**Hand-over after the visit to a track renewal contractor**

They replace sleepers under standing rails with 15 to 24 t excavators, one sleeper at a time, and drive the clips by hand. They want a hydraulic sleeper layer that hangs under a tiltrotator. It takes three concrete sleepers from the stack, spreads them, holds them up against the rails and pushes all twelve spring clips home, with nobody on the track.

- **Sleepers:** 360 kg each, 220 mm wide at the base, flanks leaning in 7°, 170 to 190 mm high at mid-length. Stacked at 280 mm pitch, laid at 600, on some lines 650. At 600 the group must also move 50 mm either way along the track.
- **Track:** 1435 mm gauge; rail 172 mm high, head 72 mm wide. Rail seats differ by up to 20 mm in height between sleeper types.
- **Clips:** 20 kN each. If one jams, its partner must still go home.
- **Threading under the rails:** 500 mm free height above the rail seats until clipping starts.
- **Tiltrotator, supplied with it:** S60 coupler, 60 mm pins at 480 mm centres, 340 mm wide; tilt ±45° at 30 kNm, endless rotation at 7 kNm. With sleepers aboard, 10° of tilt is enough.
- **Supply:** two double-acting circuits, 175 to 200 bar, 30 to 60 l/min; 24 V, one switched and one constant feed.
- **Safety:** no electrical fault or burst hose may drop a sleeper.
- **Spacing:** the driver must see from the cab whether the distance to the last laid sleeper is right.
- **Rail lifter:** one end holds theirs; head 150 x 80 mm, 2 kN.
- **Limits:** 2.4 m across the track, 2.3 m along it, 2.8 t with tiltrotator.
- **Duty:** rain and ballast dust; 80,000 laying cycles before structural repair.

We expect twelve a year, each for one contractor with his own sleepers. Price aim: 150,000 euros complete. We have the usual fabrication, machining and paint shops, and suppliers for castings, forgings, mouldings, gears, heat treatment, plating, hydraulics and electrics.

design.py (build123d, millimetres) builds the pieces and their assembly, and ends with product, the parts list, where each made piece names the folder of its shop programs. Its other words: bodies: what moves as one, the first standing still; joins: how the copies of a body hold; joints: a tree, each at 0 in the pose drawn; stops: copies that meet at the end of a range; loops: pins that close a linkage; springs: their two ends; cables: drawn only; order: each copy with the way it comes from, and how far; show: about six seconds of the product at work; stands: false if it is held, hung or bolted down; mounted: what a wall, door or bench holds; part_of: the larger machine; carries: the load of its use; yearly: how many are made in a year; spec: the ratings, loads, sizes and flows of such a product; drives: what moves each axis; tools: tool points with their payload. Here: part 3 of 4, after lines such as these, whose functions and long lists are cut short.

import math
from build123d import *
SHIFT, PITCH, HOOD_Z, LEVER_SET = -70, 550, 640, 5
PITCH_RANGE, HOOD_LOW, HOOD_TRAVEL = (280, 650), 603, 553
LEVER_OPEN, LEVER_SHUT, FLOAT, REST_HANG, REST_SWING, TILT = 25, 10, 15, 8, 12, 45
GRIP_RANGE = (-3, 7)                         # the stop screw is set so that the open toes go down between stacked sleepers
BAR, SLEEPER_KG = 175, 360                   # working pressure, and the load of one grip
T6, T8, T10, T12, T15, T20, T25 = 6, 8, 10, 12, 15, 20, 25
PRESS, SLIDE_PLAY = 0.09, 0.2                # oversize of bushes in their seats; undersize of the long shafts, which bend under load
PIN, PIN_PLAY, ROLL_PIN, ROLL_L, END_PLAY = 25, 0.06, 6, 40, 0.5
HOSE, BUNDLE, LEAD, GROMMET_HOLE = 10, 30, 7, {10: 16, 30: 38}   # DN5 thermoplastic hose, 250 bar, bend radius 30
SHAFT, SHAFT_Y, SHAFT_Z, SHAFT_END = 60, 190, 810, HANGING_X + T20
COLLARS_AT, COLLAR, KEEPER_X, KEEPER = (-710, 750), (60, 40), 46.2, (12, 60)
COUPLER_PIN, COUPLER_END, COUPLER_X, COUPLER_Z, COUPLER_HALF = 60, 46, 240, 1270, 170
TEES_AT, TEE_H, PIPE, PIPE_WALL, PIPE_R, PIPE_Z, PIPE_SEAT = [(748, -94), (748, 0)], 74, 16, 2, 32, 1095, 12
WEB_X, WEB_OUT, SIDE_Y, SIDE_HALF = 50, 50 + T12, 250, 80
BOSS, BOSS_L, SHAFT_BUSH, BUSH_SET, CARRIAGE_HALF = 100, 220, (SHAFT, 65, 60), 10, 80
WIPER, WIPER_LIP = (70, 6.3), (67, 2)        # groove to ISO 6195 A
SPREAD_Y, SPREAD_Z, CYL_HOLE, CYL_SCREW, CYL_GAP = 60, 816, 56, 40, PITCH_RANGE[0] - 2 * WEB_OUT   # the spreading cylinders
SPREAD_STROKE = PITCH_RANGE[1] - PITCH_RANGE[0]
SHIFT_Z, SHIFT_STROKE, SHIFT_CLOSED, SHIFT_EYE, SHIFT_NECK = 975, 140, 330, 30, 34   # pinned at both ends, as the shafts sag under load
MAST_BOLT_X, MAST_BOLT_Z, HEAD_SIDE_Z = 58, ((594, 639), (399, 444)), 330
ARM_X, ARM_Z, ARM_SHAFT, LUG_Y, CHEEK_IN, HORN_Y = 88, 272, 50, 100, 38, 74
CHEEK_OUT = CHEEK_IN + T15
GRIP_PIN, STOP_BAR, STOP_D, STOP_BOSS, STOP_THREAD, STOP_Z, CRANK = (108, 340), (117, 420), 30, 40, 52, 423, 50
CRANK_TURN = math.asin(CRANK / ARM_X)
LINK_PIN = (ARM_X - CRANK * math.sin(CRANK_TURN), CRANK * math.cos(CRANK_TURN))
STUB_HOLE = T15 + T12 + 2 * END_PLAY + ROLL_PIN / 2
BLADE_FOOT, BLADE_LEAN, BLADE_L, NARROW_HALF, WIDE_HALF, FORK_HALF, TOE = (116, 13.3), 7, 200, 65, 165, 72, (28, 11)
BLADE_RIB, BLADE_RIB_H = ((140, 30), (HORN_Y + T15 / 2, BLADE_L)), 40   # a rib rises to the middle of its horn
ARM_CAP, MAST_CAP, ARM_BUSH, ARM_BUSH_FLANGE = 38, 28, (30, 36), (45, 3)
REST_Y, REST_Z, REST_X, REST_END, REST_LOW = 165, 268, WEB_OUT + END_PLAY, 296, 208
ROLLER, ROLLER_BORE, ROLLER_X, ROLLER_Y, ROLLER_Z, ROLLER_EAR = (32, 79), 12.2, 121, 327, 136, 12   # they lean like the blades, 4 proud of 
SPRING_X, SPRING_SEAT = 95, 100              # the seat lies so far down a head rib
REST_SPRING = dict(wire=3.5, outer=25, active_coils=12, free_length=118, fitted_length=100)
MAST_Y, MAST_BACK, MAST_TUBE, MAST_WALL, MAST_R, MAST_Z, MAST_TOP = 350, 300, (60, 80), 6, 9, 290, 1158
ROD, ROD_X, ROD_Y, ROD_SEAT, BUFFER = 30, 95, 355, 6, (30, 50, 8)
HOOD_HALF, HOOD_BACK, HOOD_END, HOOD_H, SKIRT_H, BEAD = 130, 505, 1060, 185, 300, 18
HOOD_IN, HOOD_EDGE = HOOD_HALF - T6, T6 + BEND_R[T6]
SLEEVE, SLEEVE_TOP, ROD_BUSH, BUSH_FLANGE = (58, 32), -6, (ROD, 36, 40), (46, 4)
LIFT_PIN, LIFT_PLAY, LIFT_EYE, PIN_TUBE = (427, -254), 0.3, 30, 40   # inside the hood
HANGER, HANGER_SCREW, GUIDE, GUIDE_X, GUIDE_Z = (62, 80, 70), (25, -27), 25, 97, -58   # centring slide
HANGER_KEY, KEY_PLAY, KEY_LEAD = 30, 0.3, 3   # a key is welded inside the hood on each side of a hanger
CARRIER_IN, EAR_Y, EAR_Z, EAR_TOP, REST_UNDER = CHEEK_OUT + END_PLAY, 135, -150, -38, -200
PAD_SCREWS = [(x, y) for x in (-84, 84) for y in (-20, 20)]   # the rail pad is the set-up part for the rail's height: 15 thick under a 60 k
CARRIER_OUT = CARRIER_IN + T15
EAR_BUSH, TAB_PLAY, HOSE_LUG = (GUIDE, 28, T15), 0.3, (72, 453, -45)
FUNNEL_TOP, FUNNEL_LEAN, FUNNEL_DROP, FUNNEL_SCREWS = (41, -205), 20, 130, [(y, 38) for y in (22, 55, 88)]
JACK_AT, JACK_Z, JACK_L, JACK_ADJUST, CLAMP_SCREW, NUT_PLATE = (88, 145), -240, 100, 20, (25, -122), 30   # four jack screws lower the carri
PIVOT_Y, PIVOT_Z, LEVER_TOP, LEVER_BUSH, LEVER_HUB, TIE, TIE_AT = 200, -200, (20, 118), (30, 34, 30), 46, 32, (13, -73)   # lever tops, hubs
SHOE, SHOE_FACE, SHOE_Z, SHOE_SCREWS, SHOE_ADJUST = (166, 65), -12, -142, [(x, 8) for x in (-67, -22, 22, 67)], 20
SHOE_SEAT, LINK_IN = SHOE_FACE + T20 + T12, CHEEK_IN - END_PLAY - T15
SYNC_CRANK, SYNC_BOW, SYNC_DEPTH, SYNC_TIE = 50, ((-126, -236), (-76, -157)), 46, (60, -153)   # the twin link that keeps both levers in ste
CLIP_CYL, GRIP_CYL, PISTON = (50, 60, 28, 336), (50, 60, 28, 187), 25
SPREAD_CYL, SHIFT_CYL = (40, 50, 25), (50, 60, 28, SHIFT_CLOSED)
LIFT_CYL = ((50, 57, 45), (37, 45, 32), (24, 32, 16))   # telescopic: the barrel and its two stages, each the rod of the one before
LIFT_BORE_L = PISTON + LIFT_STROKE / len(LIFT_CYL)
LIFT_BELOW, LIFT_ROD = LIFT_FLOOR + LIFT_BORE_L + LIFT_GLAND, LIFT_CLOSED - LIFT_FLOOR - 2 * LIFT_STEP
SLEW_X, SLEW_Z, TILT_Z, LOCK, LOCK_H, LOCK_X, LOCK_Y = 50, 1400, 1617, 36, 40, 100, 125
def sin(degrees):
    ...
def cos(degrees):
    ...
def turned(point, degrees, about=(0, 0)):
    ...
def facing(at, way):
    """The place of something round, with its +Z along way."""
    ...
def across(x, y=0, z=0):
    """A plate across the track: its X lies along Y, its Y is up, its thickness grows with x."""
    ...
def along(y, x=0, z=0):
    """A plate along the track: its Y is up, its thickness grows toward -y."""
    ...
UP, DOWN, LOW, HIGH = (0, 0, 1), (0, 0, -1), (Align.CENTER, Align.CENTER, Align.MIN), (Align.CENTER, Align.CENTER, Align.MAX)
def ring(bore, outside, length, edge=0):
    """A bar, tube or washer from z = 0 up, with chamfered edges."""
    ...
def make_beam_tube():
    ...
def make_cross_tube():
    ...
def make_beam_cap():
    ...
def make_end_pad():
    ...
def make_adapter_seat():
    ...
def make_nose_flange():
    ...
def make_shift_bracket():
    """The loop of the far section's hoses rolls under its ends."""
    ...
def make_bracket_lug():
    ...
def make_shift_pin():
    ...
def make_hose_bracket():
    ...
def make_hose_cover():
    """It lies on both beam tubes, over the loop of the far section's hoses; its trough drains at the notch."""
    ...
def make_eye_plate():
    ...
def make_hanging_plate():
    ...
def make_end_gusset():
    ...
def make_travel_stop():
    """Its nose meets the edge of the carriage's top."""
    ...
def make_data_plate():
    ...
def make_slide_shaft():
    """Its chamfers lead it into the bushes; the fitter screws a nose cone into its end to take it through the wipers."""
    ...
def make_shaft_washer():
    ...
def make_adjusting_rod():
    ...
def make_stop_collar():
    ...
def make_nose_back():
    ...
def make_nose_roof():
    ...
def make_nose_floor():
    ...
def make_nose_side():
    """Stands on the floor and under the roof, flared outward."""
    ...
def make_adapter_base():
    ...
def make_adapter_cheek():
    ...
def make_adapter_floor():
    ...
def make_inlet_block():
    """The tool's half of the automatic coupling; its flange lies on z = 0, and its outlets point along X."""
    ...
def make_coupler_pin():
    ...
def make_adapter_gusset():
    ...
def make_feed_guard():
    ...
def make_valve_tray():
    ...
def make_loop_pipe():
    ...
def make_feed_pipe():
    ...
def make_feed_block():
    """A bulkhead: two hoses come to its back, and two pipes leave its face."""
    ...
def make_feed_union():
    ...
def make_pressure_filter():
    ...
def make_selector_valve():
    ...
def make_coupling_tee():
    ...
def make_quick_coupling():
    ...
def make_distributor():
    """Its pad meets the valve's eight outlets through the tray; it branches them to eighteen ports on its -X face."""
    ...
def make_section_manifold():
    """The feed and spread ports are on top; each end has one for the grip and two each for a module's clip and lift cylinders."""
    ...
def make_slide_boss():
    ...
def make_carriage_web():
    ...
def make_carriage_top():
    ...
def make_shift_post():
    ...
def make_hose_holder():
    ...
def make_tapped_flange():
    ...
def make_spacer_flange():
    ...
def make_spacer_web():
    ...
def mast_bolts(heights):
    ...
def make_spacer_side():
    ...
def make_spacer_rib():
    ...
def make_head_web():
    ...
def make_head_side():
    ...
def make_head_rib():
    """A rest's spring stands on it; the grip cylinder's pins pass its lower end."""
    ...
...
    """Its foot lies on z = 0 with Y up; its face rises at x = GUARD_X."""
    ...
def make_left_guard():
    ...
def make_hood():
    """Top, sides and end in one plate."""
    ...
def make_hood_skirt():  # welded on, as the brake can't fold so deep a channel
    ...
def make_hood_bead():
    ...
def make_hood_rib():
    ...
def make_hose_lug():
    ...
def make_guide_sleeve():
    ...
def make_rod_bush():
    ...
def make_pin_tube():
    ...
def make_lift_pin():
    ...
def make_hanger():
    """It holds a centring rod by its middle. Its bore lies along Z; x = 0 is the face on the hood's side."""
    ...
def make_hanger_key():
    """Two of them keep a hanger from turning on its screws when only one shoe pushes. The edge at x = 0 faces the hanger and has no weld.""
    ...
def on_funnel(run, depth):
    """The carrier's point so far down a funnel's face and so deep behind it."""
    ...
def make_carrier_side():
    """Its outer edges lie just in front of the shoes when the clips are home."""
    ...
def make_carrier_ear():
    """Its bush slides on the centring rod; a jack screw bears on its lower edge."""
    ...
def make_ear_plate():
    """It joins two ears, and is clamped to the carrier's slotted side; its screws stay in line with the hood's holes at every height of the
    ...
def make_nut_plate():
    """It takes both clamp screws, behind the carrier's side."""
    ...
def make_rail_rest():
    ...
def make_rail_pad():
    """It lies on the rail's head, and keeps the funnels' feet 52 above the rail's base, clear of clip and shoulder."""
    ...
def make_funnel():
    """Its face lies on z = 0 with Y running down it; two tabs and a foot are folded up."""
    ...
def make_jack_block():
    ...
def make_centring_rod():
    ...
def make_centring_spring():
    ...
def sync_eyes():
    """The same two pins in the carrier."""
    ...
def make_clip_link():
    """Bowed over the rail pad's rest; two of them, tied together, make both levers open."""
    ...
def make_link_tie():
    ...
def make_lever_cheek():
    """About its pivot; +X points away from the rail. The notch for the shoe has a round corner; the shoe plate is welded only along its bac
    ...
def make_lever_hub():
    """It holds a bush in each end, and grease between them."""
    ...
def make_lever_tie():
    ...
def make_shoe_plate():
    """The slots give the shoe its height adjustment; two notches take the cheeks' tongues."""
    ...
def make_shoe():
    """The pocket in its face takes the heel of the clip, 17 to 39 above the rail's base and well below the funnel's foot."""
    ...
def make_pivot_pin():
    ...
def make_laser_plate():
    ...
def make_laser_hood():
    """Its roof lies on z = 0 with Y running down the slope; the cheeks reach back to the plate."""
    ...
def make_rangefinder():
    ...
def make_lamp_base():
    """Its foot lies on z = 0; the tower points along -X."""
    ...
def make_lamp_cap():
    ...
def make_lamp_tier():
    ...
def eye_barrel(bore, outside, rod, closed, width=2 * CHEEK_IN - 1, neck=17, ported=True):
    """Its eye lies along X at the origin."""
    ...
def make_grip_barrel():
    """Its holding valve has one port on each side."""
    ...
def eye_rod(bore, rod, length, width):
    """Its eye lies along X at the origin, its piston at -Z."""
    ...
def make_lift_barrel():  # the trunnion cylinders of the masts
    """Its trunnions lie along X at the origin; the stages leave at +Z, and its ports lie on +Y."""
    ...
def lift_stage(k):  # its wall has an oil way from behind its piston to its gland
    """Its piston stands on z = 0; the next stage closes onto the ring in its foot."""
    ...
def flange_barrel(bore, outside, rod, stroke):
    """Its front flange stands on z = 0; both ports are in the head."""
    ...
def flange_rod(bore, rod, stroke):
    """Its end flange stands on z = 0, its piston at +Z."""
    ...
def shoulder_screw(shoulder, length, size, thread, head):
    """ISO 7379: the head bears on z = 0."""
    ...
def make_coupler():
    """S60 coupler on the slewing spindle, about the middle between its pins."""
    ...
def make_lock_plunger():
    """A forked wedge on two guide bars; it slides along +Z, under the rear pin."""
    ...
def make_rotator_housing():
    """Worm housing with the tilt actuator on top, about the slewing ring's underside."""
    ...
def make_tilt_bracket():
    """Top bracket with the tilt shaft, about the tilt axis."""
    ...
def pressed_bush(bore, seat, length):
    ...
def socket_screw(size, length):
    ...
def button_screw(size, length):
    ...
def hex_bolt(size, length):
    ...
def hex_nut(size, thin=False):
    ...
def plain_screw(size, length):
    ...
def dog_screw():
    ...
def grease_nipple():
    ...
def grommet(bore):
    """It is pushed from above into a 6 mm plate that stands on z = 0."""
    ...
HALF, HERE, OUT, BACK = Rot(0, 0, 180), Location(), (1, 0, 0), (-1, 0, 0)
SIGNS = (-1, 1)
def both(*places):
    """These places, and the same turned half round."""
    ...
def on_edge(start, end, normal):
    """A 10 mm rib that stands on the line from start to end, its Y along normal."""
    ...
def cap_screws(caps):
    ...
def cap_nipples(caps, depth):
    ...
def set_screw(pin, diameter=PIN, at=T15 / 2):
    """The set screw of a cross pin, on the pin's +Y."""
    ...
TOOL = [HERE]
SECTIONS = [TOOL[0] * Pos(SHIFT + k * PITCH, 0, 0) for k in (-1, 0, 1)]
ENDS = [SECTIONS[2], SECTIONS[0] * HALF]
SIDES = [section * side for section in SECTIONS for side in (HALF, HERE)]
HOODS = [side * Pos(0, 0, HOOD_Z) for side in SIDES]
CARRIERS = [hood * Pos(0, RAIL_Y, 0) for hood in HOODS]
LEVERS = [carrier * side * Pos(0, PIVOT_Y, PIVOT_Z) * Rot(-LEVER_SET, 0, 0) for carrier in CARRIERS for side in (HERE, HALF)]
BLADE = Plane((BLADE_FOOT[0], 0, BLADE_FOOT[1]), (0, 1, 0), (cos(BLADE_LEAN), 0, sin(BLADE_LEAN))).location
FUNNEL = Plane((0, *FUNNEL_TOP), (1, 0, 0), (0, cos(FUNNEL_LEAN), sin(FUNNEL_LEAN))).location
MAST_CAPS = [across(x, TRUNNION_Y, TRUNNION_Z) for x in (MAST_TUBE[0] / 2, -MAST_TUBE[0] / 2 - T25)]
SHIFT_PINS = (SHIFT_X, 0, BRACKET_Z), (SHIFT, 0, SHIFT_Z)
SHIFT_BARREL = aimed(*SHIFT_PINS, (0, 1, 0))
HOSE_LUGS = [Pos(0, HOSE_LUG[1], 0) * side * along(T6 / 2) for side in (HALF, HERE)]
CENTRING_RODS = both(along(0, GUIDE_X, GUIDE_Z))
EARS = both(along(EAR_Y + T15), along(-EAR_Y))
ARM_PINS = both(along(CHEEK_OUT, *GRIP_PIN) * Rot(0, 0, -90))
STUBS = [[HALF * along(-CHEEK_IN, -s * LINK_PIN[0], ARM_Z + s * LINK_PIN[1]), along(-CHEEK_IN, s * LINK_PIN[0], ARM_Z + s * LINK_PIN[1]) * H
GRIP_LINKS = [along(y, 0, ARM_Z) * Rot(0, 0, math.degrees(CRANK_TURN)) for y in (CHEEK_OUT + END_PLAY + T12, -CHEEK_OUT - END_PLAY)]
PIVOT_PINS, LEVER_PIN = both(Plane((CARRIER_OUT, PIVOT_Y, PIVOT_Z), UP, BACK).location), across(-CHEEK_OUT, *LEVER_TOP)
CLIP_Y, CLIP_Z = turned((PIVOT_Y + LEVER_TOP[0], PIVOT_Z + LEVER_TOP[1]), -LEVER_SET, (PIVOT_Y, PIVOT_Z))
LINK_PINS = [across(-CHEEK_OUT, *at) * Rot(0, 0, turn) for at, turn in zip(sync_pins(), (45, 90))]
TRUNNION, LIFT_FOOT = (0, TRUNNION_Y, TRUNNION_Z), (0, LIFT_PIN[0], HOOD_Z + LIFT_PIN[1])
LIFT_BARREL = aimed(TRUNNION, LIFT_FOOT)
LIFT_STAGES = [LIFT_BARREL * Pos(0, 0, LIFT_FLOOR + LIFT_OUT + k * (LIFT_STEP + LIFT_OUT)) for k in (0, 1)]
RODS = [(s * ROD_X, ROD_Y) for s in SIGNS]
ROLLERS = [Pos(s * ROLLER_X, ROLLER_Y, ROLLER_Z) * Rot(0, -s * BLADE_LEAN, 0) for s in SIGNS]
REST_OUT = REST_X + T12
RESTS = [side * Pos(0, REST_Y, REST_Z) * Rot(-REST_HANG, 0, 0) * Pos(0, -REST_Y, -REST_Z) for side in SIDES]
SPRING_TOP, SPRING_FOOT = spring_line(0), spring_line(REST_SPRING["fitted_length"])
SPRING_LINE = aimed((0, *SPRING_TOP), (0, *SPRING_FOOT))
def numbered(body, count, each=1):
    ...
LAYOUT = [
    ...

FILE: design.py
    (numbered("narrow arm", 3), SECTIONS, {
        "Narrow blade": [BLADE],
        "Narrow cheek": [along(CHEEK_OUT), along(-CHEEK_IN)],
        "Narrow toe": [BLADE * along(0)],
        "Narrow shaft": [along(0, ARM_X, ARM_Z)],
        "Stop bar": [along(CHEEK_OUT, *STOP_BAR)],
        "Narrow stub": STUBS[0],
        "Narrow stub pin": [stub * facing((ROLL_L / 2, 0, STUB_HOLE), BACK) for stub in STUBS[0]],
        "Narrow pin": ARM_PINS[:1],
        "Narrow set screw": [set_screw(ARM_PINS[0])]}),
    (numbered("wide arm", 3), SECTIONS, {
        "Wide blade": [HALF * BLADE],
        "Wide cheek": [HALF * along(CHEEK_OUT), HALF * along(-CHEEK_IN)],
        "Wide horn": [HALF * along(HORN_Y + T15), HALF * along(-HORN_Y)],
        "Blade rib": [HALF * BLADE * on_edge(*[(s * x, y, T10) for x, y in BLADE_RIB], UP) for s in SIGNS],
        "Wide toe": [HALF * BLADE * along(0, s * (WIDE_HALF + FORK_HALF) / 2) for s in SIGNS],
        "Wide shaft": [along(0, -ARM_X, ARM_Z)],
        "Wide stub": STUBS[1],
        "Wide stub pin": [stub * facing((-ROLL_L / 2, 0, STUB_HOLE), OUT) for stub in STUBS[1]],
        "Wide pin": ARM_PINS[1:],
        "Wide set screw": [set_screw(ARM_PINS[1])]}),
    (numbered("grip link", 6), [section * link for section in SECTIONS for link in GRIP_LINKS], {"Grip link": [HERE]}),
    (numbered("grip barrel", 3), SECTIONS, {"Grip barrel": [across(-GRIP_PIN[0], 0, GRIP_PIN[1])]}),
    (numbered("grip rod", 3), SECTIONS, {"Grip rod": [across(GRIP_PIN[0], 0, GRIP_PIN[1])]}),
    (numbered("rest", 6), RESTS, {
        "Rest floor": [Pos(0, 0, REST_LOW)],
        "Rest pad": [Pos(0, 0, REST_LOW - T10)],
        "Rest cheek": [across(-REST_OUT), across(REST_X)],
        "Rest end": [along(REST_END + T12)],
        "Lower ear": [r * Pos(0, 0, -END_PLAY - T15) for r in ROLLERS],
        "Upper ear": [r * Pos(0, 0, ROLLER[1] + END_PLAY) for r in ROLLERS],
        "Roller screw": [r * Pos(0, 0, ROLLER[1] + END_PLAY + T10) for r in ROLLERS],
        "Rest shaft": [across(-REST_OUT, REST_Y, REST_Z)],
        "Rest washer": [facing((s * REST_OUT, REST_Y, REST_Z), (s, 0, 0)) for s in SIGNS],
        "Rest bolt": [facing((s * (REST_OUT + T6), REST_Y, REST_Z), (s, 0, 0)) for s in SIGNS]}),
    (numbered("rest", 6), [side * SPRING_LINE * Pos(0, 0, REST_SPRING["fitted_length"]) for side in SIDES], {
        "Spring lug": [Pos(0, 0, T12) * Rot(0, 180, 0), HERE],
        "Short post": [Pos(s * SPRING_X, 0, T12) for s in SIGNS]}),
    (numbered("roller", 12), [rest * r for rest in RESTS for r in ROLLERS], {"Roller": [HERE]}),

    (numbered("section", 6, 2), SIDES, {
        "Long post": [SPRING_LINE * facing((s * SPRING_X, 0, -T10), DOWN) for s in SIGNS],
        "Rest spring": [SPRING_LINE * Pos(s * SPRING_X, 0, 0) for s in SIGNS],
        "Mast tube": [Pos(0, MAST_Y, MAST_Z)],
        "Mast side": [across(MAST_TUBE[0] / 2), across(-MAST_TUBE[0] / 2 - T10)],
        "Mast back": [along(SIDE_Y + T15)],
        "Mast lug": [across(MAST_TUBE[0] / 2), across(-MAST_TUBE[0] / 2 - T25)],
        "Mast head": [Pos(0, 0, MAST_TOP)],
        "Mast tab": [across(-T8 / 2)],
        "Mast foot": [Pos(0, 0, MAST_Z - T15)],
        "Mast screw": [facing((x, SIDE_Y + T15, z), (0, 1, 0)) for x, z in mast_bolts(sum(MAST_BOLT_Z, ()))],
        "Mast cap": MAST_CAPS,
        "Mast cap screw": cap_screws(MAST_CAPS),
        "Mast nipple": cap_nipples(MAST_CAPS, MAST_CAP),
        "Guide rod": [Pos(x, y, MAST_Z - ROD_SEAT) for x, y in RODS],
        "Buffer": [Pos(x, y, MAST_Z) for x, y in RODS],
        "Rod washer": [Pos(x, y, MAST_TOP + T15) for x, y in RODS],
        "Head bolt": [Pos(x, y, MAST_TOP + T15 + T6) for x, y in RODS],
        "Foot bolt": [facing((x, y, MAST_Z - T15), DOWN) for x, y in RODS]}),
    (numbered("lift barrel", 6), SIDES, {"Lift barrel": [LIFT_BARREL]}),
    (numbered("outer stage", 6), SIDES, {"Outer lift stage": LIFT_STAGES[:1]}),
    (numbered("inner stage", 6), SIDES, {"Inner lift stage": LIFT_STAGES[1:]}),
    (numbered("lift rod", 6), SIDES, {"Lift rod": [LIFT_BARREL * Pos(0, 0, math.dist(TRUNNION, LIFT_FOOT))]}),
    (numbered("hood", 6), HOODS, {
        "Hood": [HERE],
        "Hood skirt": [across(-HOOD_HALF), across(HOOD_IN)],
        "Hood bead": [across(-HOOD_HALF, HOOD_END - 1, -HOOD_H - 1)],
        "Guide sleeve": [Pos(x, y, -SKIRT_H) for x, y in RODS],
        "Hood rib": [Pos(0, 0, -HOOD_EDGE) * Rot(0, 180, 0), Pos(0, 0, -HOOD_EDGE - T8)],
        "Hose lug": HOSE_LUGS,
        "Lug grommet": [lug * Pos(HOSE_LUG[0], HOSE_LUG[2], 0) for lug in HOSE_LUGS],
        "Pin tube": [Pos(0, *LIFT_PIN) * side * across(LIFT_EYE / 2 + 1) for side in (HALF, HERE)],
        "Rod bush": [facing((x, y, z), way) for x, y in RODS for z, way in ((SLEEVE_TOP, UP), (-SKIRT_H, DOWN))],
        "Lift pin": [across(-70, *LIFT_PIN)],
        "Lift roll pin": [facing((LIFT_EYE / 2 + 31, LIFT_PIN[0], LIFT_PIN[1] + 20), DOWN)]}),
    (numbered("hood", 6), CARRIERS, {
        "Hanger": both(along(HANGER[1] / 2, HOOD_IN)),
        "Hanger key": both(*[across(x, HANGER[1] / 2 + KEY_PLAY, -HOOD_EDGE - HANGER[2] / 2) for x in (HOOD_IN - T8, -HOOD_IN)]),
        "Centring rod": CENTRING_RODS,
        "Ear set screw": [set_screw(rod, GUIDE, 0) for rod in CENTRING_RODS],
        "Hanger screw": both(*[across(HOOD_HALF, s * HANGER_SCREW[0], HANGER_SCREW[1]) for s in SIGNS])}),
    (numbered("carrier", 6), CARRIERS, {
        "Carrier side": both(across(CARRIER_IN)),
        "Carrier ear": EARS,
        "Ear bush": [ear * Pos(GUIDE_X, GUIDE_Z) for ear in EARS],
        "Ear plate": both(across(CARRIER_OUT)),
        "Nut plate": both(across(CARRIER_IN - T12, 0, CLAMP_SCREW[1])),
        "Ear screw": both(*[across(CARRIER_OUT + T12, s * CLAMP_SCREW[0], CLAMP_SCREW[1]) for s in SIGNS]),
        "Rail rest": [Pos(0, 0, REST_UNDER)],
        "Rail pad": [Pos(0, 0, REST_UNDER - T15)],
        "Pad screw": [Pos(x, y, REST_UNDER + T12) for x, y in PAD_SCREWS],
        "Jack block": both(Pos(0, 0, JACK_Z), Pos(0, 0, JACK_Z + T25) * Rot(180, 0, 0)),
        "Jack screw": both(*[facing((JACK_AT[0], s * JACK_AT[1], EAR_Z - JACK_L), DOWN) for s in (1, -1)]),
        "Funnel": both(FUNNEL),
        "Funnel bolt": both(*[facing((s * (CARRIER_OUT + TAB_PLAY + T8), *on_funnel(*c)), (s, 0, 0)) for s in SIGNS for c in FUNNEL_SCREWS]),
        "Centring spring": both(along(EAR_Y, GUIDE_X, GUIDE_Z), along(-HANGER[1] / 2, GUIDE_X, GUIDE_Z)),
        "Pivot pin": PIVOT_PINS,
        "Pivot set screw": [set_screw(p, LEVER_BUSH[0]) for p in PIVOT_PINS]}),
    (numbered("lever", 12), LEVERS, {
        "Lever cheek": [across(CHEEK_IN), across(-CHEEK_OUT)],
        "Lever hub": [across(-CHEEK_OUT)],
        "Lever bush": [facing((s * (CHEEK_OUT - LEVER_BUSH[2]), 0, 0), (s, 0, 0)) for s in (1, -1)],
        "Lever nipple": [facing((0, LEVER_HUB / 2, 0), (0, 1, 0))],
        "Lever tie": [across(-CHEEK_OUT, *TIE_AT)],
        "Shoe plate": [along(SHOE_SEAT, 0, SHOE_Z)],
        "Shoe": [along(SHOE_FACE + T20, 0, SHOE_Z)],
        "Shoe bolt": [facing((x, SHOE_SEAT, SHOE_Z + z), (0, 1, 0)) for x, z in SHOE_SCREWS],
        "Lever pin": [LEVER_PIN],
        "Lever set screw": [set_screw(LEVER_PIN)]}),
    (numbered("lever", 12), [lever * LINK_PINS[k % 2] for k, lever in enumerate(LEVERS)], {
        "Link pin": [HERE],
        "Link set screw": [set_screw(HERE)]}),
    (numbered("clip link", 6), CARRIERS, {
        "Clip link": [across(LINK_IN), across(-LINK_IN - T15)],
        "Link tie": [across(-LINK_IN, *SYNC_TIE)]}),
    (numbered("clip barrel", 6), CARRIERS, {"Clip barrel": [HALF * along(CLIP_Y, 0, CLIP_Z)]}),
    (numbered("clip rod", 6), CARRIERS, {"Clip rod": [HALF * along(-CLIP_Y, 0, CLIP_Z)]}),
]
PLACES = {piece: [[frame * p for p in places] for frame in frames] for _, frames, block in LAYOUT for piece, places in block.items()}


def copies(piece, shape):
    return [place * shape for places in PLACES[piece] for place in places]


if __name__ == "__main__":
    assembly = Compound(children=[
        *copies("Tilt bracket", make_tilt_bracket()),  # Tilt bracket
        *copies("Rotator housing", make_rotator_housing()),  # Rotator housing
        *copies("Coupler", make_coupler()),  # Coupler
        *copies("Lock plunger", make_lock_plunger()),  # Lock plunger
        *copies("Beam tube", make_beam_tube()),  # Beam tube
        *copies("Cross tube", make_cross_tube()),  # Cross tube
        *copies("Beam cap", make_beam_cap()),  # Beam cap
        *copies("End pad", make_end_pad()),  # End pad
        *copies("Adapter seat", make_adapter_seat()),  # Adapter seat
        *copies("Nose flange", make_nose_flange()),  # Nose flange
        *copies("Shift bracket", make_shift_bracket()),  # Shift bracket
        *copies("Bracket lug", make_bracket_lug()),  # Bracket lug
        *copies("Bracket pin", make_shift_pin()),  # Bracket pin
        *copies("Bracket set screw", dog_screw()),  # Bracket set screw
        *copies("Hose bracket", make_hose_bracket()),  # Hose bracket
        *copies("Bundle grommet", grommet(BUNDLE)),  # Bundle grommet
        *copies("Beam grommet", grommet(HOSE)),  # Beam grommet
        *copies("Hose cover", make_hose_cover()),  # Hose cover
        *copies("Cover screw", socket_screw(8, 16)),  # Cover screw
        *copies("Eye plate", make_eye_plate()),  # Eye plate
        *copies("Hanging plate", make_hanging_plate()),  # Hanging plate
        *copies("End gusset", make_end_gusset()),  # End gusset
        *copies("Travel stop", make_travel_stop()),  # Travel stop
        *copies("Data plate", make_data_plate()),  # Data plate
        *copies("End screw", socket_screw(16, 40)),  # End screw
        *copies("Slide shaft", make_slide_shaft()),  # Slide shaft
        *copies("Shaft washer", make_shaft_washer()),  # Shaft washer
        *copies("Shaft bolt", hex_bolt(20, 40)),  # Shaft bolt
        *copies("Nose back", make_nose_back()),  # Nose back
        *copies("Nose floor", make_nose_floor()),  # Nose floor
        *copies("Nose roof", make_nose_roof()),  # Nose roof
        *copies("Nose side", make_nose_side()),  # Nose side
        *copies("Nose bolt", hex_bolt(12, 50)),  # Nose bolt
        *copies("Nose nut", hex_nut(12)),  # Nose nut
        *copies("Nose screw", hex_bolt(12, 30)),  # Nose screw
        *copies("Adapter base", make_adapter_base()),  # Adapter base
        *copies("Adapter cheek", make_adapter_cheek()),  # Adapter cheek
        *copies("Adapter floor", make_adapter_floor()),  # Adapter floor
        *copies("Coupler pin", make_coupler_pin()),  # Coupler pin
        *copies("Adapter gusset", make_adapter_gusset()),  # Adapter gusset
        *copies("Feed guard", make_feed_guard()),  # Feed guard
        *copies("Adapter screw", socket_screw(16, 60)),  # Adapter screw
        *copies("Adapter nut", hex_nut(16)),  # Adapter nut
        *copies("Feed block", make_feed_block()),  # Feed block
        *copies("Feed screw", socket_screw(8, 16)),  # Feed screw
        *copies("Inlet block", make_inlet_block()),  # Inlet block
        *copies("Inlet screw", button_screw(10, 20)),  # Inlet screw
        *copies("Feed union", make_feed_union()),  # Feed union
        *copies("Feed pipe", make_feed_pipe()),  # Feed pipe
        *copies("Loop pipe", make_loop_pipe()),  # Loop pipe
        *copies("Valve tray", make_valve_tray()),  # Valve tray
        *copies("Tray screw", hex_bolt(8, 20)),  # Tray screw
        *copies("Pressure filter", make_pressure_filter()),  # Pressure filter
        *copies("Selector valve", make_selector_valve()),  # Selector valve
        *copies("Distributor", make_distributor()),  # Distributor
        *copies("Valve screw", socket_screw(8, 110)),  # Valve screw
        *copies("Coupling tee", make_coupling_tee()),  # Coupling tee
        *copies("Tee screw", hex_bolt(10, 25)),  # Tee screw
        *copies("Tee plug", ring(0, PIPE, PIPE_SEAT + 2)),  # Tee plug
        *copies("Quick coupling", make_quick_coupling()),  # Quick coupling
        *copies("Shift barrel", eye_barrel(*SHIFT_CYL, SHIFT_EYE, SHIFT_NECK)),  # Shift barrel
        *copies("Shift rod", eye_rod(SHIFT_CYL[0], SHIFT_CYL[2], SHIFT_CLOSED - 52, SHIFT_EYE)),  # Shift rod
        *copies("Tapped flange", make_tapped_flange()),  # Tapped flange
        *copies("Slide boss", make_slide_boss()),  # Slide boss
        *copies("Shaft bush", pressed_bush(*SHAFT_BUSH)),  # Shaft bush
        *copies("Wiper", ring(SHAFT - SLIDE_PLAY / 2, *WIPER)),  # Wiper
        *copies("Carriage web", make_carriage_web()),  # Carriage web
        *copies("Carriage top", make_carriage_top()),  # Carriage top
        *copies("Hose holder", make_hose_holder()),  # Hose holder
        *copies("Holder grommet", grommet(HOSE)),  # Holder grommet
        *copies("Spacer flange", make_spacer_flange()),  # Spacer flange
        *copies("Spacer web", make_spacer_web()),  # Spacer web
        *copies("Spacer side", make_spacer_side()),  # Spacer side
        *copies("Spacer rib", make_spacer_rib()),  # Spacer rib
        *copies("Section manifold", make_section_manifold()),  # Section manifold
        *copies("Manifold screw", socket_screw(8, 30)),  # Manifold screw
        *copies("Flange bolt", hex_bolt(16, 40)),  # Flange bolt
        *copies("Head web", make_head_web()),  # Head web
        *copies("Head side", make_head_side()),  # Head side
        *copies("Head rib", make_head_rib()),  # Head rib
        *copies("Arm lug", make_arm_lug()),  # Arm lug
        *copies("Arm cap", make_arm_cap()),  # Arm cap
        *copies("Arm cap screw", socket_screw(10, 35)),  # Arm cap screw
        *copies("Arm nipple", grease_nipple()),  # Arm nipple
        *copies("Arm bush", make_arm_bush()),  # Arm bush
        *copies("Stop boss", make_stop_boss()),  # Stop boss
        *copies("Stop screw", hex_bolt(16, 50)),  # Stop screw
        *copies("Stop nut", hex_nut(16, thin=True)),  # Stop nut
        *copies("Shift post", make_shift_post()),  # Shift post
        *copies("Post pin", make_shift_pin()),  # Post pin
        *copies("Post set screw", dog_screw()),  # Post set screw
        *copies("Spread barrel", flange_barrel(*SPREAD_CYL, SPREAD_STROKE)),  # Spread barrel
        *copies("Barrel screw", socket_screw(10, 25)),  # Barrel screw
        *copies("Adjusting rod", make_adjusting_rod()),  # Adjusting rod
        *copies("Keeper pin", ring(0, *KEEPER)),  # Keeper pin
        *copies("Stop collar", make_stop_collar()),  # Stop collar
        *copies("Collar screw", button_screw(10, 60)),  # Collar screw
        *copies("Spread rod", flange_rod(SPREAD_CYL[0], SPREAD_CYL[2], SPREAD_STROKE)),  # Spread rod
        *copies("Rod flange screw", socket_screw(10, 25)),  # Rod flange screw
        *copies("Right guard", make_right_guard()),  # Right guard
        *copies("Left guard", make_left_guard()),  # Left guard
        *copies("Guard screw", socket_screw(12, 20)),  # Guard screw
        *copies("Laser plate", make_laser_plate()),  # Laser plate
        *copies("Laser plate screw", button_screw(10, 20)),  # Laser plate screw
        *copies("Laser hood", make_laser_hood()),  # Laser hood
        *copies("Rangefinder", make_rangefinder()),  # Rangefinder
        *copies("Laser screw", button_screw(6, 16)),  # Laser screw
        *copies("Lamp base", make_lamp_base()),  # Lamp base
        *copies("Lamp screw", socket_screw(6, 16)),  # Lamp screw
        *copies("Amber lamp", make_lamp_tier()),  # Amber lamp
        *copies("Lamp cap", make_lamp_cap()),  # Lamp cap
        *copies("Green lamp", make_lamp_tier()),  # Green lamp
        *copies("Narrow blade", make_narrow_blade()),  # Narrow blade
        *copies("Narrow cheek", make_narrow_cheek()),  # Narrow cheek
        *copies("Narrow toe", make_narrow_toe()),  # Narrow toe
        *copies("Narrow shaft", make_arm_shaft()),  # Narrow shaft
        *copies("Stop bar", make_stop_bar()),  # Stop bar
        *copies("Narrow stub", make_link_stub()),  # Narrow stub
        *copies("Narrow stub pin", ring(0, ROLL_PIN, ROLL_L)),  # Narrow stub pin
        *copies("Narrow pin", make_cylinder_pin()),  # Narrow pin
        *copies("Narrow set screw", dog_screw()),  # Narrow set screw
        *copies("Wide blade", make_wide_blade()),  # Wide blade
        *copies("Wide cheek", make_wide_cheek()),  # Wide cheek
        *copies("Wide horn", make_wide_horn()),  # Wide horn
        *copies("Blade rib", make_blade_rib()),  # Blade rib
        *copies("Wide toe", make_wide_toe()),  # Wide toe
        *copies("Wide shaft", make_arm_shaft()),  # Wide shaft
        *copies("Wide stub", make_link_stub()),  # Wide stub
        *copies("Wide stub pin", ring(0, ROLL_PIN, ROLL_L)),  # Wide stub pin
        *copies("Wide pin", make_cylinder_pin()),  # Wide pin
        *copies("Wide set screw", dog_screw()),  # Wide set screw
        *copies("Grip link", make_grip_link()),  # Grip link
        *copies("Grip barrel", make_grip_barrel()),  # Grip barrel
        *copies("Grip rod", eye_rod(GRIP_CYL[0], GRIP_CYL[2], GRIP_CYL[3] - 35, 2 * CHEEK_IN - 1)),  # Grip rod
        *copies("Rest floor", make_rest_floor()),  # Rest floor
        *copies("Rest pad", make_rest_pad()),  # Rest pad
        *copies("Rest cheek", make_rest_cheek()),  # Rest cheek
        *copies("Rest end", make_rest_end()),  # Rest end
        *copies("Lower ear", make_lower_ear()),  # Lower ear
        *copies("Upper ear", make_upper_ear()),  # Upper ear
        *copies("Roller", make_roller()),  # Roller
        *copies("Roller screw", shoulder_screw(12, 90, 10, 16, (18, 9))),  # Roller screw
        *copies("Rest shaft", make_rest_shaft()),  # Rest shaft
        *copies("Rest washer", make_rest_washer()),  # Rest washer
        *copies("Rest bolt", hex_bolt(12, 20)),  # Rest bolt
        *copies("Spring lug", make_spring_lug()),  # Spring lug
        *copies("Short post", socket_screw(12, 25)),  # Short post
        *copies("Long post", socket_screw(12, 30)),  # Long post
        *copies("Rest spring", make_rest_spring()),  # Rest spring
        *copies("Mast tube", make_mast_tube()),  # Mast tube
        *copies("Mast side", make_mast_side()),  # Mast side
        *copies("Mast back", make_mast_back()),  # Mast back
        *copies("Mast lug", make_mast_lug()),  # Mast lug
        *copies("Mast head", make_mast_head()),  # Mast head
        *copies("Mast tab", make_mast_tab()),  # Mast tab
        *copies("Mast foot", make_mast_foot()),  # Mast foot
        *copies("Mast screw", socket_screw(16, 35)),  # Mast screw
        *copies("Mast cap", make_mast_cap()),  # Mast cap
        *copies("Mast cap screw", socket_screw(10, 30)),  # Mast cap screw
        *copies("Mast nipple", grease_nipple()),  # Mast nipple
        *copies("Guide rod", make_guide_rod()),  # Guide rod
        *copies("Buffer", make_buffer()),  # Buffer
        *copies("Rod washer", make_rod_washer()),  # Rod washer
        *copies("Head bolt", hex_bolt(12, 35)),  # Head bolt
        *copies("Foot bolt", hex_bolt(12, 35)),  # Foot bolt
        *copies("Lift barrel", make_lift_barrel()),  # Lift barrel
        *copies("Outer lift stage", lift_stage(1)),  # Outer lift stage
        *copies("Inner lift stage", lift_stage(2)),  # Inner lift stage
        *copies("Lift rod", eye_rod(LIFT_CYL[-1][0], LIFT_CYL[-1][2], LIFT_ROD, LIFT_EYE)),  # Lift rod
        *copies("Hood", make_hood()),  # Hood
        *copies("Hood skirt", make_hood_skirt()),  # Hood skirt
        *copies("Hood bead", make_hood_bead()),  # Hood bead
        *copies("Guide sleeve", make_guide_sleeve()),  # Guide sleeve
        *copies("Hood rib", make_hood_rib()),  # Hood rib
        *copies("Hose lug", make_hose_lug()),  # Hose lug
        *copies("Lug grommet", grommet(HOSE)),  # Lug grommet
        *copies("Pin tube", make_pin_tube()),  # Pin tube
        *copies("Rod bush", make_rod_bush()),  # Rod bush
        *copies("Lift pin", make_lift_pin()),  # Lift pin
        *copies("Lift roll pin", ring(0, ROLL_PIN, ROLL_L)),  # Lift roll pin
        *copies("Hanger", make_hanger()),  # Hanger
        *copies("Hanger key", make_hanger_key()),  # Hanger key
        *copies("Hanger screw", button_screw(10, 20)),  # Hanger screw
        *copies("Carrier side", make_carrier_side()),  # Carrier side
        *copies("Carrier ear", make_carrier_ear()),  # Carrier ear
        *copies("Ear bush", pressed_bush(*EAR_BUSH)),  # Ear bush
        *copies("Ear plate", make_ear_plate()),  # Ear plate
        *copies("Nut plate", make_nut_plate()),  # Nut plate
        *copies("Ear screw", socket_screw(12, 40)),  # Ear screw
        *copies("Rail rest", make_rail_rest()),  # Rail rest
        *copies("Rail pad", make_rail_pad()),  # Rail pad
        *copies("Pad screw", socket_screw(8, 25)),  # Pad screw
        *copies("Jack block", make_jack_block()),  # Jack block
        *copies("Jack screw", plain_screw(16, JACK_L)),  # Jack screw
        *copies("Funnel", make_funnel()),  # Funnel
        *copies("Funnel bolt", hex_bolt(10, 20)),  # Funnel bolt
        *copies("Centring rod", make_centring_rod()),  # Centring rod
        *copies("Centring spring", make_centring_spring()),  # Centring spring
        *copies("Ear set screw", dog_screw()),  # Ear set screw
        *copies("Pivot pin", make_pivot_pin()),  # Pivot pin
        *copies("Pivot set screw", dog_screw()),  # Pivot set screw
        *copies("Lever cheek", make_lever_cheek()),  # Lever cheek
        *copies("Lever hub", make_lever_hub()),  # Lever hub
        *copies("Lever bush", pressed_bush(*LEVER_BUSH)),  # Lever bush
        *copies("Lever nipple", grease_nipple()),  # Lever nipple
        *copies("Lever tie", make_lever_tie()),  # Lever tie
        *copies("Shoe plate", make_shoe_plate()),  # Shoe plate
        *copies("Shoe", make_shoe()),  # Shoe
        *copies("Shoe bolt", hex_bolt(10, 30)),  # Shoe bolt
        *copies("Lever pin", make_cylinder_pin()),  # Lever pin
        *copies("Lever set screw", dog_screw()),  # Lever set screw
        *copies("Link pin", make_cylinder_pin()),  # Link pin
        *copies("Link set screw", dog_screw()),  # Link set screw
        *copies("Clip link", make_clip_link()),  # Clip link
        *copies("Link tie", make_link_tie()),  # Link tie
        *copies("Clip barrel", eye_barrel(*CLIP_CYL)),  # Clip barrel
        *copies("Clip rod", eye_rod(CLIP_CYL[0], CLIP_CYL[2], CLIP_CYL[3] - 35, 2 * CHEEK_IN - 1)),  # Clip rod
    ])


# ================================================================ the product
def names(piece, k=0, part=slice(None)):
    """The copies of a piece in the k-th frame of its block."""
    each = len(PLACES[piece][0])
    return [f"{piece}-{k * each + i + 1}" for i in range(each)][part]


def one(piece, k=0, i=0):
    return names(piece, k)[i]


def point(frame, *xyz):
    return [round(v, 3) for v in (frame * Pos(*xyz)).position]


def way(frame, *xyz):
    return [round(v, 5) for v in (frame * Pos(*xyz)).position - frame.position]


def joined(kind, a, b, every=False, part_a=slice(None), part_b=slice(None)):
    """Joins in each frame: every a to every b, or the copies of a shared out in turn among those of b."""
    found = []
    for k in range(len(PLACES[a])):
        these, those = names(a, k, part_a), names(b, k, part_b)
        found += [[p, q, kind] for i, p in enumerate(these) for q in (those if every else [those[i * len(those) // len(these)]])]
    return found


TRAVEL = {"Slide shaft": 1900, "Adjusting rod": 1600, "Guide rod": 950, "Centring rod": 360, "Link pin": 180, "Stop boss": 150, "Narrow shaft": 260, "Wide shaft": 260, "Rest shaft": 220, "Lift pin": 230,
          "Pivot pin": 200, "Narrow pin": 200, "Wide pin": 200, "Lever pin": 180, "Spacer web": 250, "Spacer rib": 250, "Head web": 260, "Arm lug": 250, "Carrier side": 200, "Lock plunger": 240,
          "Adapter nut": 30, "Nose nut": 30, "Nose screw": 40, "Nose bolt": 55, "Bracket pin": 70, "Post pin": 70, "Stop nut": 30, "Tee plug": 15,
          "Bundle grommet": 20, "Beam grommet": 20, "Holder grommet": 20, "Lug grommet": 20}


def put(piece, k=0, toward=UP, part=slice(None)):
    """Steps for a piece's copies, which come from their own direction `toward`."""
    steps = {}
    for name, place in zip(names(piece, k, part), PLACES[piece][k][part]):
        steps.setdefault(tuple(v + 0.0 for v in way(place, *toward)), []).append(name)
    return [{"put": found, "from": list(d), "travel": TRAVEL.get(piece, 130)} for d, found in steps.items()]


def come(what, frame, *moves):
    """One step for a group or for named copies; the moves lead from their place outward."""
    what = [f"@{what}"] if isinstance(what, str) else what
    return [{"put": what, "path": [way(frame, *m) for m in moves]} if moves else {"put": what}]


def group(name, *steps):
    return [{"group": name, "steps": sum(steps, [])}]


def start(piece, k=0, i=0):
    return [{"put": [one(piece, k, i)]}]


FIRST, SECOND, OWN_X, OWN_Y, LESS_X, LESS_Y = slice(0, 1), slice(1, 2), (1, 0, 0), (0, 1, 0), (-1, 0, 0), (0, -1, 0)
OFF_BLADE = (cos(45), sin(45), 0)


def outward(piece, k=0):
    """A pair of plates, each from its own side."""
    return put(piece, k, UP, FIRST) + put(piece, k, DOWN, SECOND)


def sideways(bolts, frame, lift):
    """Flange bolts come from the open faces of the section, and then along their axes."""
    return come(bolts[:4], frame, (0, 0, lift), (-150, 0, 0)) + come(bolts[4:], frame, (0, 0, lift), (150, 0, 0))


def module_order(j):
    frame, steps, (outer, inner) = CARRIERS[j], [], (2 * j, 2 * j + 1)
    steps += group(f"clip link {j + 1}", start("Link tie", j), outward("Clip link", j))
    for i in (outer, inner):
        linked = [come(f"clip link {j + 1}", frame, (0, 300, 0)), put("Link pin", i, DOWN), put("Link set screw", i)] * (i == inner)
        steps += group(f"lever {i + 1}", start("Shoe plate", i), put("Lever cheek", i, OWN_X), put("Lever tie", i), put("Lever hub", i), put("Lever bush", i), put("Lever nipple", i),
                       put("Shoe", i), put("Shoe bolt", i), *linked)
    for i, pair in enumerate((slice(0, 2), slice(2, 4))):
        steps += group(f"ears {2 * j + i + 1}", start("Ear plate", j, i), put("Carrier ear", j, OWN_X, pair), put("Ear bush", j, UP, pair))
    steps += group(f"hood {j + 1}", start("Hood", j), put("Hood skirt", j, LESS_Y), come(names("Hood bead", j), frame, (0, 0, -150)), put("Guide sleeve", j, LESS_Y),
                   come(names("Hood rib", j), frame, (0, 0, -30), (0, 40, 0), (0, 0, -400)), put("Hose lug", j, LESS_Y), put("Hanger key", j, LESS_Y), put("Pin tube", j, LESS_Y), put("Rod bush", j), put("Lug grommet", j))
    steps += group(f"module {j + 1}", start("Rail rest", j), put("Carrier side", j, OWN_Y), put("Jack block", j, OWN_X), put("Jack screw", j),
                   come(names("Funnel", j), frame, (0, 0, -250)), put("Funnel bolt", j), put("Rail pad", j, DOWN), put("Pad screw", j),
                   come(f"lever {inner + 1}", frame, (0, -550, 0)), come(f"lever {outer + 1}", frame, (0, 250, 0)), put("Pivot pin", j), put("Pivot set screw", j),
                   put("Link pin", outer, DOWN), put("Link set screw", outer),
                   come([one("Clip barrel", j), one("Clip rod", j)], frame, (0, 0, 200)),
                   *[put(piece, i) for piece in ("Lever pin", "Lever set screw") for i in (outer, inner)],
                   come(f"ears {2 * j + 1}", frame, (0, 0, 200)), come(f"ears {2 * j + 2}", frame, (0, 0, 200)), put("Nut plate", j, OWN_Y), put("Ear screw", j),
                   put("Hanger", j, OWN_Y), put("Centring spring", j, OWN_Y), put("Centring rod", j, DOWN), put("Ear set screw", j),
                   come(f"hood {j + 1}", frame, (0, 0, 500)), put("Hanger screw", j))
    steps += group(f"mast {j + 1}", start("Mast tube", j), outward("Mast side", j), put("Mast back", j), outward("Mast lug", j), put("Mast foot", j, DOWN), put("Mast head", j), put("Mast tab", j, LESS_X))
    steps += group(f"rest {j + 1}", start("Rest end", j), put("Rest floor", j, LESS_Y), put("Rest cheek", j, LESS_X), put("Spring lug", j, OWN_X), put("Lower ear", j, OWN_Y), put("Upper ear", j, OWN_Y),
                   put("Rest pad", j, DOWN), put("Roller", 2 * j, OWN_Y), put("Roller", 2 * j + 1, OWN_Y), put("Roller screw", j))
    return steps

def section_order(k):
    frame, n, sides, end = SECTIONS[k], k + 1, (2 * k, 2 * k + 1), {2: 0, 0: 1}.get(k)
    steps = module_order(sides[0]) + module_order(sides[1])
    steps += group(f"carriage {n}", start("Tapped flange", k), put("Slide boss", k, OWN_Y), put("Carriage web", k), put("Carriage top", k),
                   put("Hose holder", k, OWN_Y), put("Shift post", 0, OWN_Y) if k == 1 else [], put("Shaft bush", k), put("Wiper", k), put("Holder grommet", k))
    steps += group(f"spacer {n}", start("Spacer flange", k), put("Spacer web", k, OWN_Y), put("Spacer side", k), put("Spacer rib", k, OWN_Y), put("Spacer flange", k, UP, SECOND),
                   come(names("Section manifold", k), frame, (0, 0, 30), (200, 0, 0)), put("Manifold screw", k))
    steps += group(f"narrow arm {n}", start("Narrow blade", k), put("Narrow cheek", k, OFF_BLADE), put("Narrow toe", k), put("Narrow shaft", k), put("Stop bar", k), put("Narrow stub", k), put("Arm bush", k, UP, slice(0, 2)))
    steps += group(f"wide arm {n}", start("Wide blade", k), put("Wide cheek", k, OFF_BLADE), put("Wide horn", k, OFF_BLADE), put("Blade rib", k, OWN_Y), put("Wide toe", k), put("Wide shaft", k), put("Wide stub", k), put("Arm bush", k, UP, slice(2, 4)))
    steps += group(f"section {n}", start("Tapped flange", k, 1), put("Head web", k, LESS_Y), put("Head side", k), put("Arm lug", k, LESS_Y), put("Head rib", k, OWN_Y), put("Stop boss", k),
                   put("Stop nut", k), put("Stop screw", k), *[put("Long post", j) for j in sides],
                   come(f"narrow arm {n}", frame, (300, 0, 0)), come(f"wide arm {n}", frame, (-300, 0, 0)), put("Arm cap", k, OWN_X), put("Arm cap screw", k), put("Arm nipple", k),
                   *[come(names("Grip link", j), frame, (0, s * 26, 0), (300 * math.cos(CRANK_TURN), 0, 300 * math.sin(CRANK_TURN))) for j, s in zip(sides, (1, -1))],
                   put("Narrow stub pin", k), put("Wide stub pin", k),
                   come([one("Grip barrel", k), one("Grip rod", k)], frame, (-400, 0, 0)), *[put(piece, k) for piece in ("Narrow pin", "Wide pin", "Narrow set screw", "Wide set screw")],
                   *[put("Rest spring", j) + come(f"rest {j + 1}", SIDES[j], (0, 250, 0)) + put("Rest shaft", j) + put("Rest washer", j) + put("Rest bolt", j) + put("Short post", j) for j in sides],
                   come(f"spacer {n}", frame, (0, 0, 300)), sideways(names("Flange bolt", k)[:8], frame, 45), come(f"carriage {n}", frame, (0, 0, 300)), sideways(names("Flange bolt", k)[8:], frame, -45),
                   *[come(f"mast {j + 1}", SIDES[j], (0, 300, 0)) + put("Mast screw", j) for j in sides],
                   *([] if end is None else [put("Right guard", end), put("Left guard", end), put("Guard screw", end)]),
                   *([come("laser", frame, (300, 0, 0)), put("Laser plate screw"), come("lamp", frame, (300, 0, 0)), put("Lamp screw")] if k == 2 else []),
                   *[put("Buffer", j) + come(f"module {j + 1}", SIDES[j], (0, 400, 0)) + put("Guide rod", j) + put("Rod washer", j) + put("Head bolt", j) + put("Foot bolt", j)
                     + come([one(piece, j) for piece in ("Lift barrel", "Outer lift stage", "Inner lift stage", "Lift rod")], SIDES[j], (0, 18, 0), (0, 0, 1000)) + put("Mast cap", j, OWN_X) + put("Mast cap screw", j) + put("Mast nipple", j)
                     + put("Lift pin", j) + put("Lift roll pin", j) for j in sides])
    return steps


def whole_order():
    tool = TOOL[0]
    steps = group("laser", start("Laser plate"), come(names("Laser hood"), tool, (200, 0, 0)), put("Rangefinder", 0, OWN_Y), put("Laser screw"))
    steps += group("lamp", [{"put": names("Lamp base") + names("Amber lamp") + names("Green lamp") + names("Lamp cap")}])
    steps += section_order(0) + section_order(1) + section_order(2)
    for i in (0, 1):
        part, pair = slice(i, i + 1), slice(2 * i, 2 * i + 2)
        steps += group(f"end {i + 1}", start("Eye plate", 0, i), put("Hanging plate", 0, LESS_Y, part), put("End gusset", 0, LESS_Y, pair), put("Travel stop", 0, LESS_Y, pair))
    steps += group("beam", start("Beam tube"), put("Cross tube", 0, OWN_Y), put("Hose bracket", 0, OWN_Y), put("Shift bracket", 0, OWN_Y), put("Bracket lug", 0, OWN_Y),
                   put("Beam tube", 0, OWN_X, SECOND), put("Beam cap"), put("End pad", 0, DOWN), put("Adapter seat"), put("Nose flange", 0, DOWN), put("Bundle grommet"), put("Beam grommet"), put("Data plate"))
    steps += group("nose", start("Nose back"), put("Nose floor", 0, OWN_Y), put("Nose side", 0, OWN_Y), put("Nose roof", 0, OWN_Y))
    steps += group("adapter", start("Adapter base"), put("Adapter floor", 0, DOWN), put("Adapter cheek", 0, UP, FIRST), put("Coupler pin", 0, DOWN), put("Adapter cheek", 0, UP, SECOND), put("Adapter gusset", 0, OWN_Y), put("Feed guard", 0, DOWN),
                   come(names("Feed block") + names("Feed union"), tool, (200, 0, 0)), put("Feed screw"), put("Inlet block"), put("Inlet screw"))
    steps += group("tray", start("Distributor"), put("Valve tray"))
    steps += group("tiltrotator", [{"put": [one("Tilt bracket"), one("Rotator housing"), one("Coupler")]}])
    steps += come("section 2", tool)
    for i in (0, 1):
        steps += come([one("Spread barrel", 0, i), one("Spread rod", i)], ENDS[i], (700, 0, 0))
    steps += come("section 3", tool, (500, 0, 0)) + come("section 1", tool, (-500, 0, 0))
    for i in (0, 1):
        steps += come(names("Barrel screw")[2 * i:2 * i + 2], ENDS[i], (140, 0, 0), (0, 500, 0)) + come(names("Rod flange screw", i), ENDS[i], (-140, 0, 0), (0, 500, 0))
    steps += put("Adjusting rod") + put("Keeper pin") + put("Stop collar", 0, DOWN, slice(0, 2)) + put("Stop collar", 0, UP, slice(2, 4)) + put("Collar screw") + put("Slide shaft")
    steps += come("end 1", tool, (200, 0, 0)) + come("end 2", tool, (-200, 0, 0)) + put("Shaft washer") + put("Shaft bolt")
    steps += come("beam", tool, (0, 0, 900)) + put("End screw") + come([one("Shift barrel"), one("Shift rod")], tool, (0, 0, 500))
    steps += put("Bracket pin", 0, DOWN) + put("Post pin", 0, DOWN) + put("Bracket set screw") + put("Post set screw")
    steps += come("nose", tool, (-200, 0, 0)) + put("Nose screw") + put("Nose bolt") + put("Nose nut") + put("Hose cover") + put("Cover screw")
    steps += come("adapter", tool, (0, 0, 800)) + put("Adapter screw") + put("Adapter nut")
    steps += come("tray", tool, (0, 0, 300)) + put("Tray screw") + put("Pressure filter") + put("Feed pipe") + put("Loop pipe", 0, OWN_X)
    steps += come(names("Selector valve"), tool, (20, 0, 0), (0, -40, 0), (0, 0, 200)) + put("Valve screw")
    steps += come([one("Coupling tee", 0, 1)], tool, (0, -20, 0), (0, 0, 200)) + put("Coupling tee", 0, UP, FIRST) + put("Tee screw") + put("Tee plug") + put("Quick coupling")
    steps += [{**come("tiltrotator", tool, (180 * cos(18), 0, 180 * sin(18)), (0, 0, 600))[0], "turn": {"at": point(tool, -COUPLER_X, 0, COUPLER_Z), "axis": [0, 1, 0], "angle": -18}}]
    return steps + put("Lock plunger")     # it comes in the coupler, whose own cylinder pushes it under the pin


def joint(name, kind, on, moves, frame, at, axis, span=None, **more):
    return {"name": name, "type": kind, "on": on, "moves": moves, "at": point(frame, *at), "axis": way(frame, *axis), **({"range": list(span)} if span else {}), **more}


def loop(a, b, frame, at, axis):
    return {"between": [a, b], "at": point(frame, *at), "axis": way(frame, *axis)}


def force(bore, rod=0):
    return math.pi / 4 * (bore ** 2 - rod ** 2) * BAR / 10


def drive(name, by, rated, speed):
    return {"joint": name, "by": by, "rated": round(rated), "peak": round(rated * 200 / BAR), "speed": speed, "brake": True}


SPREAD = (PITCH_RANGE[0] - PITCH, PITCH_RANGE[1] - PITCH)
LIFT = (HOOD_LOW - HOOD_Z, HOOD_LOW + HOOD_TRAVEL - HOOD_Z)
CLIP = (LEVER_SET - LEVER_SHUT, LEVER_SET + LEVER_OPEN)
SPREAD_PULL = force(SPREAD_CYL[0], SPREAD_CYL[2])
LIFT_PULL = min(force(bore, rod) for bore, _, rod in LIFT_CYL)
joints = [joint("tilt", "hinge", "top bracket", "rotator", TOOL[0], (0, 0, TILT_Z), OWN_X, (-TILT, TILT)),
          joint("rotate", "hinge", "rotator", "beam", TOOL[0], (SLEW_X, 0, SLEW_Z), UP),
          joint("shift", "slide", "beam", "section 2", SECTIONS[1], (0, SHAFT_Y, SHAFT_Z), OWN_X, (0, SHIFT_STROKE)),
          joint("spread 3", "slide", "section 2", "section 3", ENDS[0], (0, SPREAD_Y, SPREAD_Z), OWN_X, SPREAD),
          joint("spread 1", "slide", "section 2", "section 1", ENDS[1], (0, SPREAD_Y, SPREAD_Z), OWN_X, SPREAD, after={"shift": -SHIFT}),   # off centre, a travel stop ends the spread sooner
          joint("shift barrel", "hinge", "beam", "shift barrel", TOOL[0], SHIFT_PINS[0], OWN_Y),
          joint("shift rod", "slide", "shift barrel", "shift rod", SHIFT_BARREL, (0, 0, SHIFT_CLOSED - 50), UP)]
drives = [drive("tilt", [one("Tilt bracket"), one("Rotator housing")], 30000, 25), drive("rotate", [one("Rotator housing"), one("Coupler")], 7000, 45),
          drive("shift", [one("Shift barrel"), one("Shift rod")], force(SHIFT_CYL[0], SHIFT_CYL[2]), 100),
          drive("spread 3", [one("Spread barrel", 0, 0), one("Spread rod", 0)], SPREAD_PULL, 150), drive("spread 1", [one("Spread barrel", 0, 1), one("Spread rod", 1)], SPREAD_PULL, 150)]
loops, stops, springs = [loop("shift rod", "section 2", SECTIONS[1], (0, 0, SHIFT_Z), OWN_Y)], [], []
for k, frame in enumerate(SECTIONS):
    n, pin = k + 1, (GRIP_PIN[0], 0, GRIP_PIN[1])
    joints += [joint(f"grip {n}", "hinge", f"section {n}", f"narrow arm {n}", frame, (ARM_X, 0, ARM_Z), LESS_Y, GRIP_RANGE),
               joint(f"wide arm {n}", "hinge", f"section {n}", f"wide arm {n}", frame, (-ARM_X, 0, ARM_Z), OWN_Y),
               joint(f"grip barrel {n}", "hinge", f"wide arm {n}", f"grip barrel {n}", frame, (-pin[0], *pin[1:]), OWN_Y),
               joint(f"grip rod {n}", "slide", f"grip barrel {n}", f"grip rod {n}", frame, (0, *pin[1:]), OWN_X)]
    loops += [loop(f"grip rod {n}", f"narrow arm {n}", frame, pin, OWN_Y)]
    for i, y in ((2 * k + 1, CHEEK_OUT + 6), (2 * k + 2, -CHEEK_OUT - 6)):
        joints += [joint(f"grip link {i}", "hinge", f"narrow arm {n}", f"grip link {i}", frame, (LINK_PIN[0], y, ARM_Z + LINK_PIN[1]), OWN_Y)]
        loops += [loop(f"grip link {i}", f"wide arm {n}", frame, (-LINK_PIN[0], y, ARM_Z - LINK_PIN[1]), OWN_Y)]
    stops += [{"joint": f"grip {n}", "at": GRIP_RANGE[1], "between": [one("Stop bar", k), one("Stop screw", k)]}]
    drives += [drive(f"grip {n}", [one("Grip barrel", k), one("Grip rod", k)], force(GRIP_CYL[0]) * (GRIP_PIN[1] - ARM_Z) / 1000, 15)]
for j, (side, carrier) in enumerate(zip(SIDES, CARRIERS)):
    n, section, outer, inner = j + 1, f"section {j // 2 + 1}", 2 * j + 1, 2 * j + 2
    clip_torque, clip_by = force(CLIP_CYL[0]) * turned(LEVER_TOP, -LEVER_SHUT)[1] / 1000, [one("Clip barrel", j), one("Clip rod", j)]
    joints += [joint(f"rest {n}", "hinge", section, f"rest {n}", side, (0, REST_Y, REST_Z), OWN_X, (0, REST_SWING)),
               *[joint(f"roller {i}", "hinge", f"rest {n}", f"roller {i}", RESTS[j] * r, (0, 0, ROLLER[1] / 2), UP) for i, r in zip((outer, inner), ROLLERS)],
               joint(f"lift {n}", "slide", section, f"hood {n}", side, (ROD_X, ROD_Y, HOOD_Z - SKIRT_H / 2), UP, LIFT),
               joint(f"lift barrel {n}", "hinge", section, f"lift barrel {n}", side, TRUNNION, OWN_X),
               joint(f"outer stage {n}", "slide", f"lift barrel {n}", f"outer stage {n}", side * LIFT_BARREL, (0, 0, LIFT_BELOW - 20), UP),
               joint(f"inner stage {n}", "slide", f"outer stage {n}", f"inner stage {n}", side * LIFT_STAGES[0], (0, 0, LIFT_BORE_L + 20), UP),
               joint(f"lift rod {n}", "slide", f"inner stage {n}", f"lift rod {n}", side * LIFT_STAGES[1], (0, 0, LIFT_BORE_L + 20), UP),
               joint(f"centring {n}", "slide", f"hood {n}", f"carrier {n}", carrier, (GUIDE_X, 0, GUIDE_Z), OWN_Y, (-FLOAT, FLOAT)),
               joint(f"clip {n}", "hinge", f"carrier {n}", f"lever {outer}", LEVERS[outer - 1], (0, 0, 0), OWN_X, CLIP, after={"tilt": 0}),     # clips are pushed with the tool level
               # the cylinder floats between the levers and gives both clips the same force; the link keeps the levers in step, within its slot
               joint(f"inner clip {n}", "hinge", f"carrier {n}", f"lever {inner}", LEVERS[inner - 1], (0, 0, 0), OWN_X),
               joint(f"clip link {n}", "hinge", f"lever {outer}", f"clip link {n}", carrier, (0, *sync_eyes()[0]), OWN_X),
               joint(f"clip barrel {n}", "hinge", f"lever {inner}", f"clip barrel {n}", carrier, (0, -CLIP_Y, CLIP_Z), OWN_X),
               joint(f"clip rod {n}", "slide", f"clip barrel {n}", f"clip rod {n}", carrier, (0, 60, CLIP_Z), OWN_Y)]
    loops += [loop(f"lift rod {n}", f"hood {n}", side, LIFT_FOOT, OWN_X), loop(f"clip rod {n}", f"lever {outer}", carrier, (0, CLIP_Y, CLIP_Z), OWN_X),
              loop(f"clip link {n}", f"lever {inner}", carrier, (0, *sync_eyes()[1]), OWN_X)]
    drives += [drive(f"lift {n}", [one("Lift barrel", j), one("Lift rod", j)], LIFT_PULL, 140),
               drive(f"clip {n}", clip_by, clip_torque, 20)]
    stops += [{"joint": f"rest {n}", "at": 0, "between": [one("Rest cheek", j), one("Arm lug", j // 2, j % 2)]},
              {"joint": f"rest {n}", "at": REST_SWING, "between": [one("Rest cheek", j), one("Head side", j // 2, j % 2)]},
              *[{"joint": f"centring {n}", "at": s * FLOAT, "between": [one("Carrier side", j), one("Hanger", j)]} for s in SIGNS]]
    springs += [{"copy": one("Rest spring", j, i), "from": [section, point(side, s * SPRING_X, *SPRING_TOP)], "to": [f"rest {n}", point(side, s * SPRING_X, *SPRING_FOOT)]} for i, s in enumerate(SIGNS)]
    springs += [{"copy": one("Centring spring", j, i), "from": [f"hood {n}", point(carrier, u * GUIDE_X, v * HANGER[1] / 2, GUIDE_Z)], "to": [f"carrier {n}", point(carrier, u * GUIDE_X, v * EAR_Y, GUIDE_Z)]}
                for i, (u, v) in enumerate(((1, 1), (1, -1), (-1, -1), (-1, 1)))]

bodies = {}
for owners, _, block in LAYOUT:
    for k, owner in enumerate(owners):
        bodies.setdefault(owner, []).extend(name for piece in block for name in names(piece, k))
